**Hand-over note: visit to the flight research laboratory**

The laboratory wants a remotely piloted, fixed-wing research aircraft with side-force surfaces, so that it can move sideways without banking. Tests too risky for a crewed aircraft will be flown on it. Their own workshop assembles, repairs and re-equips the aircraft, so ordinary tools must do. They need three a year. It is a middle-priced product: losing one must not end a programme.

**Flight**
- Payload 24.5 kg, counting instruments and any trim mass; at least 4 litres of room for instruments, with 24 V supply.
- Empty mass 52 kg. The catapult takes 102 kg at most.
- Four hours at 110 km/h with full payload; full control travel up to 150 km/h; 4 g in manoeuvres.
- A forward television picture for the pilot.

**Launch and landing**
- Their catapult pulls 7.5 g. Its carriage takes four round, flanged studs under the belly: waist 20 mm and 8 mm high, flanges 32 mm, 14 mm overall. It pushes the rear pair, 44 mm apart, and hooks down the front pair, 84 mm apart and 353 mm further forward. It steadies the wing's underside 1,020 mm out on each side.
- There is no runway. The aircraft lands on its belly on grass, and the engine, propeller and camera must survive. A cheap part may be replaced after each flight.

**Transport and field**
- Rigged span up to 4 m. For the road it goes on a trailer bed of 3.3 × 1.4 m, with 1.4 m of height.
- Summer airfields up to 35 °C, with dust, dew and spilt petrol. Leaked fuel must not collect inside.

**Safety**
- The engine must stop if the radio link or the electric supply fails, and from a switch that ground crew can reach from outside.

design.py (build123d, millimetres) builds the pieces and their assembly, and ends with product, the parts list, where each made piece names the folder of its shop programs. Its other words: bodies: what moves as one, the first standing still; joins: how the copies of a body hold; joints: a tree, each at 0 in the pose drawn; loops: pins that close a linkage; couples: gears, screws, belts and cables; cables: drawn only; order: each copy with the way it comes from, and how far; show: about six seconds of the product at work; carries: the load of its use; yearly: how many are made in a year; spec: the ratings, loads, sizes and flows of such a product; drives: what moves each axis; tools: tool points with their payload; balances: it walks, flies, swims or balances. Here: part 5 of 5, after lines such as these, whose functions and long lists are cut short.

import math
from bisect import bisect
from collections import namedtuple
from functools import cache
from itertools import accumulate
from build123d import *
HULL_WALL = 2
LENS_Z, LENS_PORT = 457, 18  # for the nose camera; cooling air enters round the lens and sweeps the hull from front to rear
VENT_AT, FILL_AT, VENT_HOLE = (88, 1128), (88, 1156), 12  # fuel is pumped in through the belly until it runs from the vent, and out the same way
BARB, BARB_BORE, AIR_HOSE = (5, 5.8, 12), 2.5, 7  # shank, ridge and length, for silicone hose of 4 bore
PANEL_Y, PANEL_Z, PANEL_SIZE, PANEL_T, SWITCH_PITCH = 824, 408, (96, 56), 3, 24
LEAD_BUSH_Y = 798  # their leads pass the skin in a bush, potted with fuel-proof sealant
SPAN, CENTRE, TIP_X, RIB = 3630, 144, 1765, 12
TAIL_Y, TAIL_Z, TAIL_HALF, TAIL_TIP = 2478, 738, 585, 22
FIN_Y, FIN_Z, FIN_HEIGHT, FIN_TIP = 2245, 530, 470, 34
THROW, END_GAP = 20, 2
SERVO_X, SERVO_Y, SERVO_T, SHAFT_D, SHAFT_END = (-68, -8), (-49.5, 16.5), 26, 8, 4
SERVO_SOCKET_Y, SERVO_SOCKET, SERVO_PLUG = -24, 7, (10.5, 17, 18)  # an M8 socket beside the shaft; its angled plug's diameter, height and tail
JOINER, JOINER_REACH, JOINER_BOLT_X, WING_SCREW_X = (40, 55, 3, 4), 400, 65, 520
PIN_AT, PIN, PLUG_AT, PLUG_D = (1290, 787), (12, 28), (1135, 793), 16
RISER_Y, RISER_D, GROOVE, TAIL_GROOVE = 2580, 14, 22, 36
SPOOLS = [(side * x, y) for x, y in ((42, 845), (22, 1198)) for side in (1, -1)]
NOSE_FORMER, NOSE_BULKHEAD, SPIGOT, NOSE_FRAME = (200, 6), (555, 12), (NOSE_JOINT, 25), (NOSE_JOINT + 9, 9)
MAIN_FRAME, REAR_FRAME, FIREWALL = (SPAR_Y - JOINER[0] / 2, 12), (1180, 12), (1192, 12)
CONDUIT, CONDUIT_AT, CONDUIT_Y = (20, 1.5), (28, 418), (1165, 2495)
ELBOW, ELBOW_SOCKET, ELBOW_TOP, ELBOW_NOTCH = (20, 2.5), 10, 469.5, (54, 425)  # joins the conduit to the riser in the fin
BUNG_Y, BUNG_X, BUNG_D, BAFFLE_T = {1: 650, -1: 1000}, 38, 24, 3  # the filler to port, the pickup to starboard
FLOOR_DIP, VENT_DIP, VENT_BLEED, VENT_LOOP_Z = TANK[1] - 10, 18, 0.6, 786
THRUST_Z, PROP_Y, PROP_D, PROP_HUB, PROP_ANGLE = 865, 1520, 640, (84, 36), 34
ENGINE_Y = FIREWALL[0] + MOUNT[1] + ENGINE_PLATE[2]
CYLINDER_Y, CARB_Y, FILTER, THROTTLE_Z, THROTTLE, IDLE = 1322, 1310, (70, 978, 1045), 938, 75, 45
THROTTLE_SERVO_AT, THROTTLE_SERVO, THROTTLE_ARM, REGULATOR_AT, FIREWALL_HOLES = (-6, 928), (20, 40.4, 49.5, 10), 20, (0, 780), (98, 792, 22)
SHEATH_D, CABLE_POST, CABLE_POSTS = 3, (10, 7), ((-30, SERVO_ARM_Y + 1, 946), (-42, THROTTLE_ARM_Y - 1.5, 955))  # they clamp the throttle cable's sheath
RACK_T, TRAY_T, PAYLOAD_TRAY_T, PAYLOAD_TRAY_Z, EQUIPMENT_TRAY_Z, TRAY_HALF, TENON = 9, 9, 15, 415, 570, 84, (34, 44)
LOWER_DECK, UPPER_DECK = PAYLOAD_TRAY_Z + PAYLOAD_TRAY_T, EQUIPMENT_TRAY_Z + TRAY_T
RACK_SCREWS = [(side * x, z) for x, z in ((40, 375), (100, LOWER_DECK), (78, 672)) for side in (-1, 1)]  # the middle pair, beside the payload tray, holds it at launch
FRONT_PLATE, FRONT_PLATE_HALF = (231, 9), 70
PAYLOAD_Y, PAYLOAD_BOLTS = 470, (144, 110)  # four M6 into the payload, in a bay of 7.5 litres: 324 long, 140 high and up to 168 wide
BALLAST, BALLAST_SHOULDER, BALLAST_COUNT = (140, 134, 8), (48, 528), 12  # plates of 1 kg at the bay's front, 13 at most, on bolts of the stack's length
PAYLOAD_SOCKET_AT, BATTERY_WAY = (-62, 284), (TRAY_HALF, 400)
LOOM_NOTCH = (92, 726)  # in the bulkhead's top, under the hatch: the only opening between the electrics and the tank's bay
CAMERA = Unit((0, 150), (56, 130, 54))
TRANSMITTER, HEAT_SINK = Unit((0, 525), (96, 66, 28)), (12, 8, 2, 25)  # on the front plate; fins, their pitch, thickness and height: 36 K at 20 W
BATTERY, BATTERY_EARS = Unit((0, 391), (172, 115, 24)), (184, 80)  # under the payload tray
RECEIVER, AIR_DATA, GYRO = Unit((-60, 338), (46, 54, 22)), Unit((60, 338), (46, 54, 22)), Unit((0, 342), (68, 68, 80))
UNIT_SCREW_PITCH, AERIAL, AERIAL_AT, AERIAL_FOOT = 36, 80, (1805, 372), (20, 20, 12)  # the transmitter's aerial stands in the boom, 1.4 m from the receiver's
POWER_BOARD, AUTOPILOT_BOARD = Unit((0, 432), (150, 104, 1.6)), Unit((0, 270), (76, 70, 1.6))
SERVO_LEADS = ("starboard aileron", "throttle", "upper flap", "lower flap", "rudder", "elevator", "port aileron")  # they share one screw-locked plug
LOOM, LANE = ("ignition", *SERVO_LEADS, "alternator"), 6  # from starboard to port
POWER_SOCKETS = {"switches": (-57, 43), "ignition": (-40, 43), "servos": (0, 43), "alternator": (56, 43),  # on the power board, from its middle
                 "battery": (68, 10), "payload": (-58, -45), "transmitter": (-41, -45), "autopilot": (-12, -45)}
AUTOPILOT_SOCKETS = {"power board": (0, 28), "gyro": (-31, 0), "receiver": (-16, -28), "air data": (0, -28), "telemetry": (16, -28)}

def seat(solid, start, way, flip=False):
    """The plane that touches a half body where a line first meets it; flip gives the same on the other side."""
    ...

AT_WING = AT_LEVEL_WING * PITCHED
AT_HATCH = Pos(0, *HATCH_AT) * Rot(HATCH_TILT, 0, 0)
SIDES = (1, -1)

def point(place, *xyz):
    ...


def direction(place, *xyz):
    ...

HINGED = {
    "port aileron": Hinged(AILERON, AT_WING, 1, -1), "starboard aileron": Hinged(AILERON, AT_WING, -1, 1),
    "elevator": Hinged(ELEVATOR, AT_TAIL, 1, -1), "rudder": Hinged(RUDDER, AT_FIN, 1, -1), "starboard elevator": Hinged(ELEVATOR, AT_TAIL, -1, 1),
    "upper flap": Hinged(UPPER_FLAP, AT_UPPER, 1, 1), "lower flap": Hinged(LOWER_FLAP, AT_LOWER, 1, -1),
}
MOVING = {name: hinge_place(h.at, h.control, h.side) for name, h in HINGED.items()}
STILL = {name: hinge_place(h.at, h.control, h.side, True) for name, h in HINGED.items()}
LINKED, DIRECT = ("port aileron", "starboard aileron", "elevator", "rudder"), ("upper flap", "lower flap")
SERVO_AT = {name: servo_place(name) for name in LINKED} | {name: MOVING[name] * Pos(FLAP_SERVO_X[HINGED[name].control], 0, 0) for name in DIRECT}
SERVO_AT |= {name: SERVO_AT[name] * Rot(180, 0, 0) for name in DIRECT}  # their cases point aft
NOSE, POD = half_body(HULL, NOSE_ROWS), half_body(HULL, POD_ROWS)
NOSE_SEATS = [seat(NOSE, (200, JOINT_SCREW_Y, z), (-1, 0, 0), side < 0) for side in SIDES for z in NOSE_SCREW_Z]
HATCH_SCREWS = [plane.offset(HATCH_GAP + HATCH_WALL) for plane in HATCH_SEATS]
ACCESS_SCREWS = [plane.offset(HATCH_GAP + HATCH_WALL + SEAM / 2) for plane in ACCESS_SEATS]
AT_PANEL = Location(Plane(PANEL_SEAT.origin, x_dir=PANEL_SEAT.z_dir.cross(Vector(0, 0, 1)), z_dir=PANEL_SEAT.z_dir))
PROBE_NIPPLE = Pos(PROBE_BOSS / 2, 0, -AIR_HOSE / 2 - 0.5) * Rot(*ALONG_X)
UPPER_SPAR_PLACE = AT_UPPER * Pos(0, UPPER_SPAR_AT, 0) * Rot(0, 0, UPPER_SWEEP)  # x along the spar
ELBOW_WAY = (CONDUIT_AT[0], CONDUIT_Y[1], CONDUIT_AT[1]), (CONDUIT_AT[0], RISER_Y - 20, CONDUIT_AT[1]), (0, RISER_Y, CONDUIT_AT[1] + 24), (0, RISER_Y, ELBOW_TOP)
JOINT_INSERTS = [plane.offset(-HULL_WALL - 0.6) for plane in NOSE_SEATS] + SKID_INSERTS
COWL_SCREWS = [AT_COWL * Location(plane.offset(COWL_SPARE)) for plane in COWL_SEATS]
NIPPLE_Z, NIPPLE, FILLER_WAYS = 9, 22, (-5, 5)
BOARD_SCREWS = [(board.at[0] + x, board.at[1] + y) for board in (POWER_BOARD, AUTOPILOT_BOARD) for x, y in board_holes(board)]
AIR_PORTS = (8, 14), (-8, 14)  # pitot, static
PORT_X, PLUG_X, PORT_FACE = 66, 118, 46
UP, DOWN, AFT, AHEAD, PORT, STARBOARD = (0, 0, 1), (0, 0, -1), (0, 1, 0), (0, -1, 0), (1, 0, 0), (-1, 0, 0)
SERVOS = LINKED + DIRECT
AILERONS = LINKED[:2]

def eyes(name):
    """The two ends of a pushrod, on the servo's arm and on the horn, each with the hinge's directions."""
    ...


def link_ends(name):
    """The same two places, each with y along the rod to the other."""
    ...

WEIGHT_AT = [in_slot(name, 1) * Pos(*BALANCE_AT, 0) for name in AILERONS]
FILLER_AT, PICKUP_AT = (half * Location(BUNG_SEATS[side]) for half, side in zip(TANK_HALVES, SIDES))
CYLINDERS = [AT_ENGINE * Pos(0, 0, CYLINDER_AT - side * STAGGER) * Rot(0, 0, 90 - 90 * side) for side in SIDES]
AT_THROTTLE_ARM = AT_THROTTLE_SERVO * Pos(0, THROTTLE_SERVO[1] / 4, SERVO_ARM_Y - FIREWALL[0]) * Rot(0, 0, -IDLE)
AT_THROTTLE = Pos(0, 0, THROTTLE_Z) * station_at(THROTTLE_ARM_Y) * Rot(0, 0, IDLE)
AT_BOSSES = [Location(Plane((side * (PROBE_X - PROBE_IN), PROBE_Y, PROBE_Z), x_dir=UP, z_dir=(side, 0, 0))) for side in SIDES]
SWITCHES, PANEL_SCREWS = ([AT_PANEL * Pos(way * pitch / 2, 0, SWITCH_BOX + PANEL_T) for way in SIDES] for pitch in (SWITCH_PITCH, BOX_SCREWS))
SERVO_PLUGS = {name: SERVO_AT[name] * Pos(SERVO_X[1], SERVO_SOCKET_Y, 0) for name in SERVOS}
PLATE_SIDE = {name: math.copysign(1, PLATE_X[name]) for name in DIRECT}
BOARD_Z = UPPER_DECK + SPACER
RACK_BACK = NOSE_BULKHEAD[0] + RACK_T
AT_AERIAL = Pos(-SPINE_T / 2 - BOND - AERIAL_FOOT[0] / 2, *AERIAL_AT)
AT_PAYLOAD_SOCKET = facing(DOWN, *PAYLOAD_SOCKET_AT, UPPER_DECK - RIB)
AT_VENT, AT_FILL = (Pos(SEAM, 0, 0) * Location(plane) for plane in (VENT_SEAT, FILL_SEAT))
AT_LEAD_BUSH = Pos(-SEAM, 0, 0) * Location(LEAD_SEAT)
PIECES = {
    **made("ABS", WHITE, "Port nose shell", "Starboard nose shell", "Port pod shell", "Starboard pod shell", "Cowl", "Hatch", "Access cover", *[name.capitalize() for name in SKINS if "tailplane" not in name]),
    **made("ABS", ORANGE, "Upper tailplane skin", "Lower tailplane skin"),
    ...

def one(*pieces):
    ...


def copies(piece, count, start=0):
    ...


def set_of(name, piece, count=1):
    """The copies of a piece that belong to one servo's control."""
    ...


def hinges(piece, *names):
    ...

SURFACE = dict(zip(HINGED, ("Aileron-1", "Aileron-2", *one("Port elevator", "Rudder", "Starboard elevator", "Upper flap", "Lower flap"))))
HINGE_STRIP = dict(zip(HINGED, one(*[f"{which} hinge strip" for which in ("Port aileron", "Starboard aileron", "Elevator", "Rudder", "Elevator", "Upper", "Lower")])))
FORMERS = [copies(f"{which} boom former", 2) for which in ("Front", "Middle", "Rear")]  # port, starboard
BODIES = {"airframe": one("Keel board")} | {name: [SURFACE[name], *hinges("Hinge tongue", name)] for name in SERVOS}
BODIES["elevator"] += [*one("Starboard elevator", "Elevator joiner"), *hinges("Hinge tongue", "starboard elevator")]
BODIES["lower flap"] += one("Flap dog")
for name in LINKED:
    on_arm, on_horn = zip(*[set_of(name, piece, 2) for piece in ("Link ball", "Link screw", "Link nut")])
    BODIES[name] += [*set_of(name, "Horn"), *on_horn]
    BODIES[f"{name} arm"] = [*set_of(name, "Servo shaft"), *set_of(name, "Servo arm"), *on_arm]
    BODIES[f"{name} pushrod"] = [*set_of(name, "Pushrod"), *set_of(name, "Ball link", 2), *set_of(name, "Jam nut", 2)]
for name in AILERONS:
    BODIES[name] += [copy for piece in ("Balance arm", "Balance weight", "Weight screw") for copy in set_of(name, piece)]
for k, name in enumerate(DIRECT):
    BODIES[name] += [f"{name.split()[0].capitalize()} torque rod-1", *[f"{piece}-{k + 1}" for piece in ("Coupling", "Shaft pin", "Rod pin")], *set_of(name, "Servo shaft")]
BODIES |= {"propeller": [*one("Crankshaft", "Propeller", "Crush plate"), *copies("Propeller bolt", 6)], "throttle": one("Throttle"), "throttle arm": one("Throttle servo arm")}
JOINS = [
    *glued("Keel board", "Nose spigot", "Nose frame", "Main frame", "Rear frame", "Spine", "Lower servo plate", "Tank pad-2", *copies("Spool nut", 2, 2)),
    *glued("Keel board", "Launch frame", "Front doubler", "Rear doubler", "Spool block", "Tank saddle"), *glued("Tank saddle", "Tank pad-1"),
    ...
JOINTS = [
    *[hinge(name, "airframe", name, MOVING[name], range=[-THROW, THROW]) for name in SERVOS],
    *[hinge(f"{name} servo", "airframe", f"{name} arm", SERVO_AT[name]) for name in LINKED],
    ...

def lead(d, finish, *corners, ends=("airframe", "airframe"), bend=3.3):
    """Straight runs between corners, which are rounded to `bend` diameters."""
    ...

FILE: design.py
WIRE, GREY, HOSE = "black rubber", "grey plastic", "#d8c84a plastic"
PLUG_TOP, LOOM_Z, NOTCH_Y, LOOM_X, LOOM_SHIFT = BOARD_Z + POWER_BOARD.size[2], LOOM_NOTCH[1] + 12, NOSE_BULKHEAD[0] - 35, -2, 22
DROP_Y, DROP_Z = REAR_FRAME[0] - REAR_FRAME[1] - 4, (700, 490)  # leads run down the rear frame's face, beside the tank's rounded corners


def socket(name, z=PLUG_TOP):
    if name in SERVO_LEADS:
        x, y, _ = socket("servos")
        return x + LANE * (SERVO_LEADS.index(name) - len(SERVO_LEADS) // 2), y, z
    board, (x, y) = (POWER_BOARD, POWER_SOCKETS[name]) if name in POWER_SOCKETS else (AUTOPILOT_BOARD, AUTOPILOT_SOCKETS[name])
    return board.at[0] + x, board.at[1] + y, z


def over_tank(lane, rise=0):
    """Through the bulkhead's notch and along the tank's top to the nose joint; a lead with a rise lies on the others."""
    return [(lane, NOTCH_Y, LOOM_Z + rise), (lane, LEAD_BUSH_Y, LOOM_Z + rise)]


def off_board(name, lane):
    return [socket(name), socket(name, 645), (lane, 490, 690)]


def loom(name, y, *corners):
    """The loom lies between the filler and the lane that the pickup sweeps when the tank is drawn out, and fans out at y behind the main frame."""
    lane = LOOM_X + LANE * (LOOM.index(name) - len(LOOM) // 2)
    return lead(5, WIRE, *off_board(name, lane), *over_tank(lane), (lane + LOOM_SHIFT, 920, LOOM_Z), (lane + LOOM_SHIFT, y, LOOM_Z), *corners)


def servo_lead(name, aside=0):
    """Along the servo's case and round to its plug, which leaves enough lead to lift the servo out and unplug it."""
    d, height, tail = SERVO_PLUG
    x, y = height - d / 2, -tail - 17
    return [point(SERVO_PLUGS[name], *corner) for corner in [(SERVO_X[0] - SERVO_X[1] - 4, y, aside), *[(x, y, aside)] * bool(aside), (x, y, 0), (x, -tail, 0)]]


def behind_tank(x):
    return [(x, DROP_Y, z) for z in DROP_Z]


def down_boom(across):
    """Down behind the tank, and from under its step through conduit and elbow into the fin."""
    (x, _, z), first, second, _ = ELBOW_WAY
    skew = Vector(across, across, 0) * 0.7
    return [*behind_tank(72 + across), (x + across + 12, 1130, 450), (x + across, 1130, z), Vector(first) + (across, 0, 0), Vector(second) + skew, Vector(0, RISER_Y, FIN_Z + 8) + skew]


def to_plug(cylinder, side):
    cap = point(cylinder, PLUG_X, 0, PORT_FACE + 20)
    return lead(7, "red rubber", (side * 32, ENGINE_Y + 30, THRUST_Z - 33), (side * 56, ENGINE_Y + 30, 808), (cap.X, 1300, 808), (cap.X, cap.Y, 808), (cap.X, cap.Y, THRUST_Z - 7.5))


def inside_nose(y, z):
    return seat(NOSE, (200, y, z), (-1, 0, 0)).offset(-HULL_WALL - AIR_HOSE / 2 - 0.5).origin


HOSE_Y = RACK_BACK + 12
ALONG_SKIN = [inside_nose(y, z) for y, z in ((650, 500), (HOSE_Y + 1, 500), (HOSE_Y, 590), (HOSE_Y, 645), (HOSE_Y, 696))]


def air_hose(boss, side, port):
    """Over the nipples at both ends; between them it is tacked to the skin, below the strap's buckle and clear of the tank."""
    nipple, notch = boss * PROBE_NIPPLE, side * (LOOM_NOTCH[0] / 2 - 5)
    return lead(AIR_HOSE, "clear", point(nipple, 0, 0, 1), point(nipple, 0, 0, 40), *[(side * p.X, p.Y, p.Z) for p in ALONG_SKIN], (notch, HOSE_Y, LOOM_Z),
                (notch, NOTCH_Y, LOOM_Z), on_top(AIR_DATA, *port, 655), on_top(AIR_DATA, *port))


def on_top(box, dx, dy, z=None):
    return box.at[0] + dx, box.at[1] + dy, z or UPPER_DECK + box.size[2]


def at_transmitter(x, z=TRANSMITTER.at[1] + TRANSMITTER.size[1] / 2):
    return x, FRONT_PLATE[0] - FRONT_PLATE[1] - 16, z


def down_to(switch, way, height, *between):
    """Down the skin ahead of the launch frame, and out through the bush to a switch's lugs."""
    x, y = LEAD_BUSH_Y - PANEL_Y, LEAD_BUSH_Y - 2 * way
    in_box = [(x - 2 * way, 1.6 * way, -12), (x - 0.5, 1.6 * way, height), *between]
    return [(-113, y, 700), (-117, y, 450), *[point(AT_PANEL, *corner) for corner in in_box], point(switch, -4.7, 2.4 * way, -PANEL_T - 11.5)]


def to_belly(way, lane, drop, fitting, d, end, *loop):
    """Along the tank's top, and down at `drop`, between its rear corner and the skin."""
    nipple = point(FILLER_AT, NIPPLE, way, NIPPLE_Z)
    return lead(d, HOSE, nipple, (nipple.X, nipple.Y + 12, nipple.Z), *loop, (lane, drop[1] - 45, LOOM_Z), *[(*drop, z) for z in DROP_Z], point(fitting, 0, 0, -30), point(fitting, 0, 0, end))


FIREWALL_X, FIREWALL_HOLE_Z = FIREWALL_HOLES[:2]
ARM_EYE, THROTTLE_EYE = point(AT_THROTTLE_ARM, 0, THROTTLE_ARM, 1), point(AT_THROTTLE, 0, THROTTLE_ARM, 1.5)

# Rails: the alternator (28 V, 300 W, fuse 10 A) and the battery (24 V 2.4 Ah, fuse 20 A) each feed the master relay through a diode; a resistor trickle-charges the battery at 0.3 A at most.
#   servos 24 V: six of 2 A peak on a 3 A fuse each, and the throttle's of 0.5 A on 1 A; their seven leads share one screw-locked plug of 5 A a pin, and the ailerons' pass the root plugs
#   24 V, fuse 2 A: transmitter and camera;  24 V, fuse 2 A: the socket in the payload bay, with a data pair to the transmitter
#   24 V, fuse 1 A: gyro, cut-out relay and the 5 V 0.5 A converter, which feeds only autopilot, receiver and air data unit
# Stop: one pole of the stop switch earths the magneto on a lead of its own, also with the nose off; its other pole lies in series with the master switch, so that
#   either drops the master relay and with it all drives. The cut-out relay, closed at rest, earths the magneto through the ignition lead, which also brings the engine's speed:
#   the power board turns the pickup's pulses of up to 300 V into one 5 V pulse a turn, and holds the cut-out open for 0.9 s should the autopilot restart.
# The four plugs that are pulled to take the nose off all latch, and no two are alike. The loom is laced to the frames, and each hose has ear clamps; lacing, those plugs and clamps aren't drawn
# Each servo's lead ends in a plug on its case. The tail's leads are pushed in from their servo bays, bare end first, and then get their pins for the shared plug.
CABLES = [
    loom("ignition", 1050, (14, 1076, 752), (66, 1080, 754), (FIREWALL_X - 4, 1150, FIREWALL_HOLE_Z - 4), (FIREWALL_X - 4, 1238, FIREWALL_HOLE_Z - 4), (72, 1238, 850), (51, 1238, 850)),
    loom("starboard aileron", PLUG_AT[0], (-30, *PLUG_AT), (RIB + 10 - CENTRE, *PLUG_AT)),
    loom("throttle", 1115, (-15, 1115, 790), (-45, 1115, 845), (-24, 1135, THROTTLE_SERVO_AT[1]), (-22, FIREWALL[0] - 26.7, THROTTLE_SERVO_AT[1])),
    loom("upper flap", 1105, *servo_lead("upper flap", 34)),
    loom("lower flap", 1140, *behind_tank(63), *servo_lead("lower flap", 40)),
    loom("rudder", 1135, *down_boom(-3), (3, RISER_Y - 6, 566), *servo_lead("rudder")),
    loom("elevator", 1130, *down_boom(3), (-3, RISER_Y, 562), (-4, RISER_Y - 14, 586), (-4, RISER_Y - 12, 620), (-2, RISER_Y, 680), (-2, RISER_Y, 724), *servo_lead("elevator")),
    loom("port aileron", 1095, (80, *PLUG_AT), (CENTRE - RIB - 10, *PLUG_AT)),
    loom("alternator", 1116, (68, 1146, 780), (FIREWALL_X + 4, 1160, FIREWALL_HOLE_Z), (FIREWALL_X + 4, 1218, FIREWALL_HOLE_Z), (84, 1236, 778), (16, 1236, 778), (16, FIREWALL[0] + 24, 778)),
    *[lead(5, WIRE, (side * (CENTRE + RIB), *PLUG_AT), (side * 1120, *PLUG_AT), (side * 1172, PLUG_AT[0] - 7, 784), *servo_lead(name)) for side, name in zip(SIDES, AILERONS)],
    lead(5, WIRE, (-8, 1238, THRUST_Z - 52.5), (-8, 1238, REGULATOR_AT[1]), (-8, FIREWALL[0] + 24, REGULATOR_AT[1])),
    lead(3, WIRE, *off_board("switches", -34), *over_tank(-28, 7.5), (-70, LEAD_BUSH_Y - 2, 754), *down_to(SWITCHES[1], 1, 5.5), bend=3),
    lead(2, WIRE, *[point(switch, -way * 5.1, 2.4, -PANEL_T - 12) for switch, way in zip(SWITCHES, SIDES)]),
    lead(3, "red rubber", *down_to(SWITCHES[0], -1, 10, (-18, -17, 7), (0, -14, 6))[::-1], (-88, LEAD_BUSH_Y + 5, 736), (-60, LEAD_BUSH_Y + 9, LOOM_Z), (-60, 1050, LOOM_Z), (-45, 1064, 762), (78, 1064, 762), (80, 1090, 764), (FIREWALL_X - 2, 1150, FIREWALL_HOLE_Z + 5),
         (FIREWALL_X - 2, 1238, FIREWALL_HOLE_Z + 5), (88, 1238, 880), (51, 1238, 880), bend=3),
    lead(6, "red rubber", (BATTERY.size[1] / 2, BATTERY_WAY[1], 398), (TRAY_HALF - 4, BATTERY_WAY[1], 398), (TRAY_HALF - 4, BATTERY_WAY[1], 625), socket("battery", 625), socket("battery")),
    lead(4, WIRE, socket("payload"), socket("payload", 610), (*PAYLOAD_SOCKET_AT, 610), point(AT_PAYLOAD_SOCKET, 0, 0, -RIB - 10)),
    lead(4, WIRE, socket("transmitter"), socket("transmitter", 622), (-62, 365, 622), (-58, 290, 622), at_transmitter(-40, 604), at_transmitter(-40)),
    lead(4, WIRE, (CAMERA.size[0] / 2, 206, LENS_Z), (66, 206, LENS_Z), (66, 206, 510), (TRANSMITTER.size[0] / 2, 206, 510)),
    lead(5, "#b8875a plastic", at_transmitter(40), at_transmitter(40, 602), (66, 290, 614), (76, 372, 622), (-21, 482, 698), *over_tank(-21, 6), (-21, 1140, LOOM_Z + 6), *behind_tank(-72),
         (-CONDUIT_AT[0] - 12, 1130, 450), (-CONDUIT_AT[0], 1130, CONDUIT_AT[1]), (-CONDUIT_AT[0], 1650, CONDUIT_AT[1]), point(AT_AERIAL, 0, -60, 6), point(AT_AERIAL, 0, -AERIAL_FOOT[1] / 2, 6)),  # coaxial, with a bayonet joint under the hatch
    lead(4, GREY, socket("autopilot"), socket("autopilot", 612), (42, 385, 612), (42, socket("power board")[1], 612), socket("power board", 612), socket("power board")),
    lead(4, GREY, socket("gyro"), socket("gyro", 634), (0, 280, 634), on_top(GYRO, 0, -GYRO.size[1] / 2, 634)),
    *[lead(4, GREY, socket(name), socket(name, z), on_top(box, dx, -16, z), on_top(box, dx, -16)) for name, box, dx, z in (("receiver", RECEIVER, 14, 616), ("air data", AIR_DATA, -8, 622))],
    lead(4, GREY, socket("telemetry"), socket("telemetry", 612), at_transmitter(socket("telemetry")[0], 612), at_transmitter(socket("telemetry")[0])),
    *[air_hose(*way) for way in zip(AT_BOSSES, SIDES, AIR_PORTS)],
    lead(8, HOSE, point(PICKUP_AT, -NIPPLE, 0, NIPPLE_Z), (-BUNG_X, 1085, LOOM_Z), (-FIREWALL_X - 2, 1155, FIREWALL_HOLE_Z), (-FIREWALL_X - 2, 1254, FIREWALL_HOLE_Z),
         (-76, 1254, 918), (-66, CARB_Y, THROTTLE_Z), (-32, CARB_Y, THROTTLE_Z)),
    to_belly(FILLER_WAYS[0], 52, (94, FILL_AT[1]), AT_FILL, 8, -10, (52, 736, LOOM_Z)),
    to_belly(FILLER_WAYS[1], 61, (106, VENT_AT[1]), AT_VENT, 7, 2, (33, 733, LOOM_Z), (40, 733, VENT_LOOP_Z), (48, 684, VENT_LOOP_Z), (61, 684, LOOM_Z)),  # the vent rises in a loop, 50 above the tank
    *[to_plug(cylinder, side) for cylinder, side in zip(CYLINDERS, SIDES)],
    lead(SHEATH_D, "red plastic", ARM_EYE, (-18, *CABLE_POSTS[0][1:]), (-85, *CABLE_POSTS[0][1:]), (-85, *CABLE_POSTS[1][1:]), (-30, *CABLE_POSTS[1][1:]), THROTTLE_EYE,
         ends=("throttle arm", "throttle"), bend=12),  # push-pull, 24 of stroke; its sheath runs from post to post
]

# ---------------------------------------------------------------- order of assembly


def put(pieces, way=None, travel=40):
    step = {"put": [piece if piece[-1].isdigit() or piece[0] == "@" else f"{piece}-1" for piece in ([pieces] if isinstance(pieces, str) else pieces)]}
    return step | ({"from": way, "travel": travel} if way else {})


def group(name, way, travel, *steps):
    return [{"group": name, "steps": list(steps)}, put(f"@{name}", way, travel)]


def each(names, places, travel=30):
    """Screws and inserts that each go in along their own axis."""
    return [put(name, direction(place, *UP), travel) for name, place in zip(names, places)]


def fit_control(name):
    halves = (name, "starboard elevator") if name == "elevator" else (name,)
    along, ahead, out = (direction(MOVING[name], *way) for way in (PORT, AHEAD, (0, 0, HINGED[name].face)))
    steps = [put(SURFACE[name])]
    if name == "elevator":
        steps += [put("Elevator joiner", ahead, 60), put("Starboard elevator", -ahead, 70)]
    if name == "upper flap":
        steps += [put("Upper torque rod", ahead, 60), put("Rod pin-1", ahead, 20)]
    elif name == "lower flap":
        steps += [put("Flap dog", -along, 25)]
    else:
        steps += [put(set_of(name, "Horn") + set_of(name, "Balance arm") * (name in AILERONS), out)]
    if name in AILERONS:
        side = direction(WEIGHT_AT[AILERONS.index(name)], *UP)
        steps += [put(set_of(name, "Balance weight"), side, 20), put(set_of(name, "Weight screw"), -side, 25)]
    steps += [put([fork, tongue], ahead) for fork, tongue in zip(hinges("Hinge fork", *halves), hinges("Hinge tongue", *halves))]
    return group(name, direction(STILL[name], *AFT), 160, *steps)


def fit_plug(name):
    return put(set_of(name, "Servo plug"), direction(SERVO_AT[name], *PORT), 12)


def fit_servo(name):
    along, out, rod = direction(MOVING[name], *PORT), direction(SERVO_AT[name], 0, 0, HINGED[name].face), direction(link_ends(name)[0], *AFT)
    servo = [put([copy for piece in ("Servo case", "Servo shaft", "Servo arm") for copy in set_of(name, piece)]), put(set_of(name, "Servo cover"), out, 50), put(set_of(name, "Servo screw", 4), out, 15),
             fit_plug(name)]
    link = [put(set_of(name, "Pushrod"))]
    for way, jam, *end in zip((-rod, rod), *[set_of(name, piece, 2) for piece in ("Jam nut", "Ball link", "Link ball")]):
        link += [put(jam, way, 20), put(end, way, 20)]
    return [*group(f"{name} servo", out, 50, *servo), put(set_of(name, "Cover screw", 4), out, 15), *group(f"{name} link", along, 15, *link),
            put(set_of(name, "Link screw", 2), along, 22), put(set_of(name, "Link nut", 2), -along, 12)]


def fit_frame(name):
    return put(set_of(name, "Servo frame"), direction(SERVO_AT[name], 0, 0, HINGED[name].face), 30)


def fit_flap_servo(name):
    k, side = DIRECT.index(name), (PLATE_SIDE[name], 0, 0)
    return group(f"{name} servo", UP, 160, put(set_of(name, "Servo case") + set_of(name, "Servo shaft")), put(f"Coupling-{k + 1}", direction(MOVING[name], *PORT), 20),
                 put(f"Shaft pin-{k + 1}", direction(MOVING[name], *AFT), 20), fit_plug(name), put(f"{name.split()[0].capitalize()} servo plate", side, 20), put(copies("Plate screw", 4, 4 * k), side, 20))


def fit_wing(k, side):
    name, out, up = AILERONS[k - 1], Vector(SIDES[k - 1], 0, 0), direction(AT_WING, *UP)
    return group(f"{side.lower()} wing", out, JOINER_REACH + 30, put(f"{side} wing core"), *group(f"{side.lower()} spars", DOWN, 90, put(f"Main spar-{k}"), put(f"Tip spar-{k}", out, 100)),
                 put(f"Root rib-{k}", -out, 25), put([f"Incidence pin-{k}", f"Root plug-{k}"], -out, 25), put(HINGE_STRIP[name], AFT, 40), fit_frame(name),
                 put(f"{side} upper wing skin", up, 100), put(f"{side} lower wing skin", -up, 100), *fit_control(name), put(f"{side} wing tip", out), put(f"Wing pad-{k}", -up), *fit_servo(name))


def fit_vane(which, way, starboard_skin, port_skin):
    spar = [put("Upper vane spar", PORT), put("Nut plate-3", -Vector(way), 70)] if which == "Upper" else [put("Lower vane spar", STARBOARD)]
    return group(f"{which.lower()} vane", way, 180, put(f"{which} vane core"), *spar, put(f"{which} hinge strip", AFT), put(starboard_skin, STARBOARD), put(port_skin, PORT),
                 *fit_control(f"{which.lower()} flap"), put(f"{which} vane tip", UP if which == "Upper" else DOWN, 20))


KEEL_STEPS = [
    put("Main frame") | {"path": [[0, 0, -30], [0, -400, 0]]},  # threaded over the keel board by its window, and lifted into the notches
    put("Rear doubler", AHEAD, 210), *group("launch frame", AHEAD, 190, put("Launch frame"), put(copies("Spool nut", 2), UP, 20)), put("Front doubler", AHEAD, 170), put("Nose frame", AHEAD, 110),
    *group("spigot", AHEAD, 100, put("Nose spigot"), *each(copies("Frame insert", len(JOINT_INSERTS)), map(Location, JOINT_INSERTS))), put("Tank saddle", UP, 25), put(copies("Tank pad", 2), UP, 15)]
TANK_STEPS = [put(["Tank half", "Starboard tank half", "Tank baffle", "Filler", "Fuel pickup"], AHEAD, 620)]  # it comes ready welded
TAILPLANE_STEPS = group("tailplane", PORT, TAIL_HALF + 60, put("Tailplane core"), put("Tailplane spar", DOWN), put("Tailplane block", AFT), put("Elevator hinge strip", AFT), fit_frame("elevator"),
                        put("Upper tailplane skin", UP, 60), put("Lower tailplane skin", DOWN, 60))
TAIL_STEPS = group("tail", UP, 260, put("Fin core"), fit_frame("rudder"), put("Port fin skin", PORT, 60), put("Starboard fin skin", STARBOARD, 60), put("Fin eye", PORT, 50), *TAILPLANE_STEPS,
                   *fit_control("elevator"), put("Tailplane tip-1", PORT), put("Tailplane tip-2", STARBOARD), put("Rudder hinge strip", direction(STILL["rudder"], *STARBOARD), 480),
                   put("Fin post", DOWN, 420), *fit_control("rudder"), put("Fin tip", UP))
UPPER_TRAY_STEPS = group("equipment tray", UP, 30, put("Equipment tray"), put(["Receiver", "Air data unit", "Vertical gyro", "Payload socket"], UP), put(copies("Unit screw", 6, 2), DOWN, 25),
                         put(copies("Board spacer", len(BOARD_SCREWS)), UP, 15), put(["Power board", "Autopilot board"], UP, 20), put(copies("Board screw", len(BOARD_SCREWS)), UP, 25))
BALLAST_STEPS = [put(copies("Ballast sleeve", 4), AHEAD, 12), put(copies("Ballast washer", 4), AHEAD, 10), *[put(plate) | {"path": [[0, 10, 0], [160, 0, 0]]} for plate in copies("Ballast plate", BALLAST_COUNT)],
                 put(copies("Ballast bolt", 4), AHEAD, 125), put(copies("Ballast nut", 4), AFT, 15)]
RACK_STEPS = group("rack", AFT, 800, put("Payload tray"), put("Camera", UP), put(copies("Unit screw", 2), DOWN, 25), put("Battery", DOWN), put(copies("Battery screw", 4), DOWN, 35),
                   *group("front plate", UP, 100, put("Front plate"), put("Transmitter", AHEAD), put(copies("Unit screw", 2, 8), AFT, 25)),
                   *UPPER_TRAY_STEPS, put("Rack plate", AFT, 20), put(copies("Tank pad", 2, 4), AFT, 15), *BALLAST_STEPS)
NOSE_STEPS = group("nose", AHEAD, 420, put("Port nose shell"), put(["Probe boss-1", *copies("Nut plate", 2, 3)], STARBOARD, 140), put("Nose former", STARBOARD, 120),
                   *group("bulkhead", STARBOARD, 150, put("Nose bulkhead"), put(copies("Frame insert", len(RACK_SCREWS), len(JOINT_INSERTS)), AFT, 20)),
                   *group("starboard nose", STARBOARD, 150, put("Starboard nose shell"), put(["Probe boss-2", *copies("Nut plate", 2, 5)], PORT, 140)), put("Skid", DOWN, 60),
                   put("Air probe", PORT, 20), put("Static probe", STARBOARD, 20), put("Probe tip", AHEAD, 10),
                   *RACK_STEPS, put(copies("Rack washer", len(RACK_SCREWS)), AFT, 10), put(copies("Rack screw", len(RACK_SCREWS)), AFT, 25))
FIREWALL_STEPS = group("firewall", UP, 220, put("Firewall"), put(copies("Rubber mount", 4), AFT), put(copies("Washer", 4, 4), AHEAD, 10), put(copies("Mount nut", 4), AHEAD, 15),
                       put(copies("Firewall bush", 2), AFT, 20), put("Short cable post", AFT, 10), put("Short post screw", AHEAD, 25), put("Sheath screw-1", AFT, 10),
                       put(["Throttle servo", "Throttle servo arm"], AFT), put("Regulator", AFT), put(copies("Ear screw", 6), AFT, 15))
ENGINE_STEPS = group("engine", AFT, 300, put([*one("Crankcase", "Crankshaft", "Carburettor", "Air filter", "Throttle"), *[copy for piece in ("Cylinder", "Exhaust stub", "Spark plug") for copy in copies(piece, 2)]]),
                     put("Engine plate", AHEAD, 20), put(copies("Engine bolt", 4), AHEAD, 25), put("Long cable post", AFT, 10), put("Long post screw", AHEAD, 20), put("Sheath screw-2", AFT, 10))
CATCH_STEPS = [put("Catch sleeve", AFT, 45), put("Catch washer", AFT, 10), put("Catch bolt", AFT, 70), put("Catch nut washer", AHEAD, 12), put("Catch nut", AHEAD, 12)]
POD_WAYS = [Vector(side, -0.03, -0.004).normalized() for side in SIDES]  # from a little ahead and below, within the draft, so that the saddle closes on its glue
ORDER = [
    put("Keel board"), put("Rear frame", AFT, 120), put("Spool block", DOWN, 30), put(copies("Spool nut", 2, 2), UP, 20),
    *fit_flap_servo("lower flap"), put(copies("Tank pad", 2, 2), AHEAD, 15), *KEEL_STEPS,
    put("Spine", AFT, 80), put([halves[0] for halves in FORMERS], PORT, 15), put([*(halves[1] for halves in FORMERS), "Video aerial"], STARBOARD, 15),
    put("Conduit", AFT, CONDUIT_Y[1] - CONDUIT_Y[0] + 10), put("Conduit elbow") | {"path": [[0, ELBOW_SOCKET + 1, 0], [50, 0, 0]]}, put("Post former", AFT, 15),
    put("Lower centre skin", UP, 180), *group("joiner", UP, 140, put("Wing joiner"), put("Nut plate-1", PORT, 50), put("Nut plate-2", STARBOARD, 50)),
    put(copies("Crush sleeve", 2), AFT, 45), put(copies("Washer", 2), AFT, 10), put(copies("Joiner bolt", 2), AFT, 70), put(copies("Washer", 2, 2), AHEAD, 20), put(copies("Joiner nut", 2), AHEAD, 20),
    *fit_flap_servo("upper flap"), *FIREWALL_STEPS,
    *[step for k, side in enumerate(SIDES, 1) for step in group(f"centre rib {k}", (side, 0, 0), JOINER_REACH + 40, put(f"Centre rib-{k}"), put(f"Root socket-{k}", (-side, 0, 0), 25))],
    *group("socket", UP, 100, put("Socket rib"), put("Socket cheek", STARBOARD, 15)), put("Centre deck", UP, 70), *ENGINE_STEPS, put(copies("Mount nut", 4, 4), AFT, 16), *CATCH_STEPS,
    put("Upper centre skin") | {"path": [[0, 0, 100], [0, -600, 0]]},
    *group("port pod", POD_WAYS[0], 600, put("Port pod shell"), put(copies("Nut plate", 4, 7), STARBOARD, 140)), put("Starboard pod shell", POD_WAYS[1], 600),
    *each(["Vent bush", "Fuel coupling", "Lead bush", "Switch box"], [AT_VENT, AT_FILL, AT_LEAD_BUSH, AT_PANEL], 25),
    *group("switches", direction(AT_PANEL, *UP), 30, put("Switch panel"), put(copies("Switch", 2), direction(AT_PANEL, *DOWN), 25), put(copies("Switch nut", 2), direction(AT_PANEL, *UP), 25)),
    *each(copies("Panel screw", 2), PANEL_SCREWS, 15), *group("lower torque rod", DOWN, 70, put("Lower torque rod"), put("Rod pin-2", AHEAD, 20)),
    put("Keel shoe", DOWN), put(copies("Catapult spool", len(SPOOLS)), DOWN, 50), put(copies("Spool bolt", len(SPOOLS)), DOWN, 80),
    *TANK_STEPS, put("Tank strap") | {"in_place": "wound"},
    put("Fin root", UP, 60), *TAIL_STEPS, *fit_servo("elevator"), *fit_servo("rudder"), put("Ventral peg", DOWN, 80), put("Ventral fin", DOWN, 80),
    put("Access cover", PORT, 40), *each(copies("Access screw", 4), map(Location, ACCESS_SCREWS), 20),
    put("Cowl", UP, 280), *each(copies("Cowl screw", 4), COWL_SCREWS),
    *fit_vane("Upper", direction(UPPER_SPAR_PLACE, *PORT), "Starboard upper vane skin", "Port upper vane skin"), put("Upper vane screw", PORT, 160),
    *fit_vane("Lower", DOWN, "Lower vane skin-2", "Lower vane skin-1"), put("Lower vane screw", PORT, 60),
    *fit_wing(1, "Port"), *fit_wing(2, "Starboard"), put(copies("Wing screw", 2), DOWN, 30),
    *NOSE_STEPS, *each(copies("Nose screw", len(NOSE_SEATS)), map(Location, NOSE_SEATS), 20), put(copies("Skid screw", 2), DOWN, 75),
    *each(["Hatch"], [AT_HATCH], 80), *each(copies("Hatch screw", 4), map(Location, HATCH_SCREWS), 20),
    put("Propeller", AFT, 60), put("Crush plate", AFT, 20), put(copies("Propeller bolt", 6), AFT, 65),
]


def flying(turns, **angles):
    return {"move": {"propeller": 360 * turns, **{name.replace("_", " "): angle for name, angle in angles.items()}}, "seconds": 1, "steady": True}


product = {
    "name": "XBQM-106 Teleplane, remotely piloted research aircraft",
    "yearly": 3,
    "balances": True,  # it flies; on the ground it doesn't stand, but lies on the catapult's carriage or on its skid
    "pieces": PIECES,
    "bodies": BODIES,
    "joins": JOINS,
    "joints": JOINTS,
    "loops": [{"between": [f"{name} pushrod", name], "at": eyes(name)[1].position, "axis": direction(MOVING[name], *PORT)} for name in LINKED],
    "couples": [{"follows": "throttle", "drive": "throttle servo", "ratio": 1, "cable": True}],  # two arms of the same length
    "drives": [*[{"joint": name, "by": set_of(name, "Servo case") + set_of(name, "Servo shaft"), "rated": 6, "peak": 8, "speed": 120} for name in SERVOS],
               {"joint": "propeller", "by": one("Crankcase", "Crankshaft"), "rated": 18, "peak": 20, "speed": 42000},
               {"joint": "throttle servo", "by": one("Throttle servo", "Throttle servo arm"), "rated": 0.5, "peak": 1, "speed": 300}],
    "tools": [{"on": "Payload tray-1", "at": [0, PAYLOAD_Y, LOWER_DECK], "payload_kg": 24.5}],
    "cables": CABLES,
    "order": ORDER,
    "show": [flying(2, throttle_servo=THROTTLE), flying(5, port_aileron=THROW, starboard_aileron=THROW, rudder=-THROW), flying(8, port_aileron=-THROW, starboard_aileron=-THROW, rudder=THROW),
             flying(11, port_aileron=0, starboard_aileron=0, rudder=0, elevator=THROW, upper_flap=THROW, lower_flap=-THROW), flying(14, elevator=-THROW, upper_flap=-THROW, lower_flap=THROW),
             flying(16, elevator=0, upper_flap=0, lower_flap=0, throttle_servo=0)],
    "carries": [{"on": ["Payload tray-1"], "newtons": 240}],
    # Balance limits, tank full or dry: 12 to 35 % of the mean chord. With the camera alone it flies as drawn; three plates come out for each 4 kg of instruments, and from 16 kg there are none.
    "spec": {"grams": 52000, "size": [SPAN, 2935, 1243], "volts": 24},
}
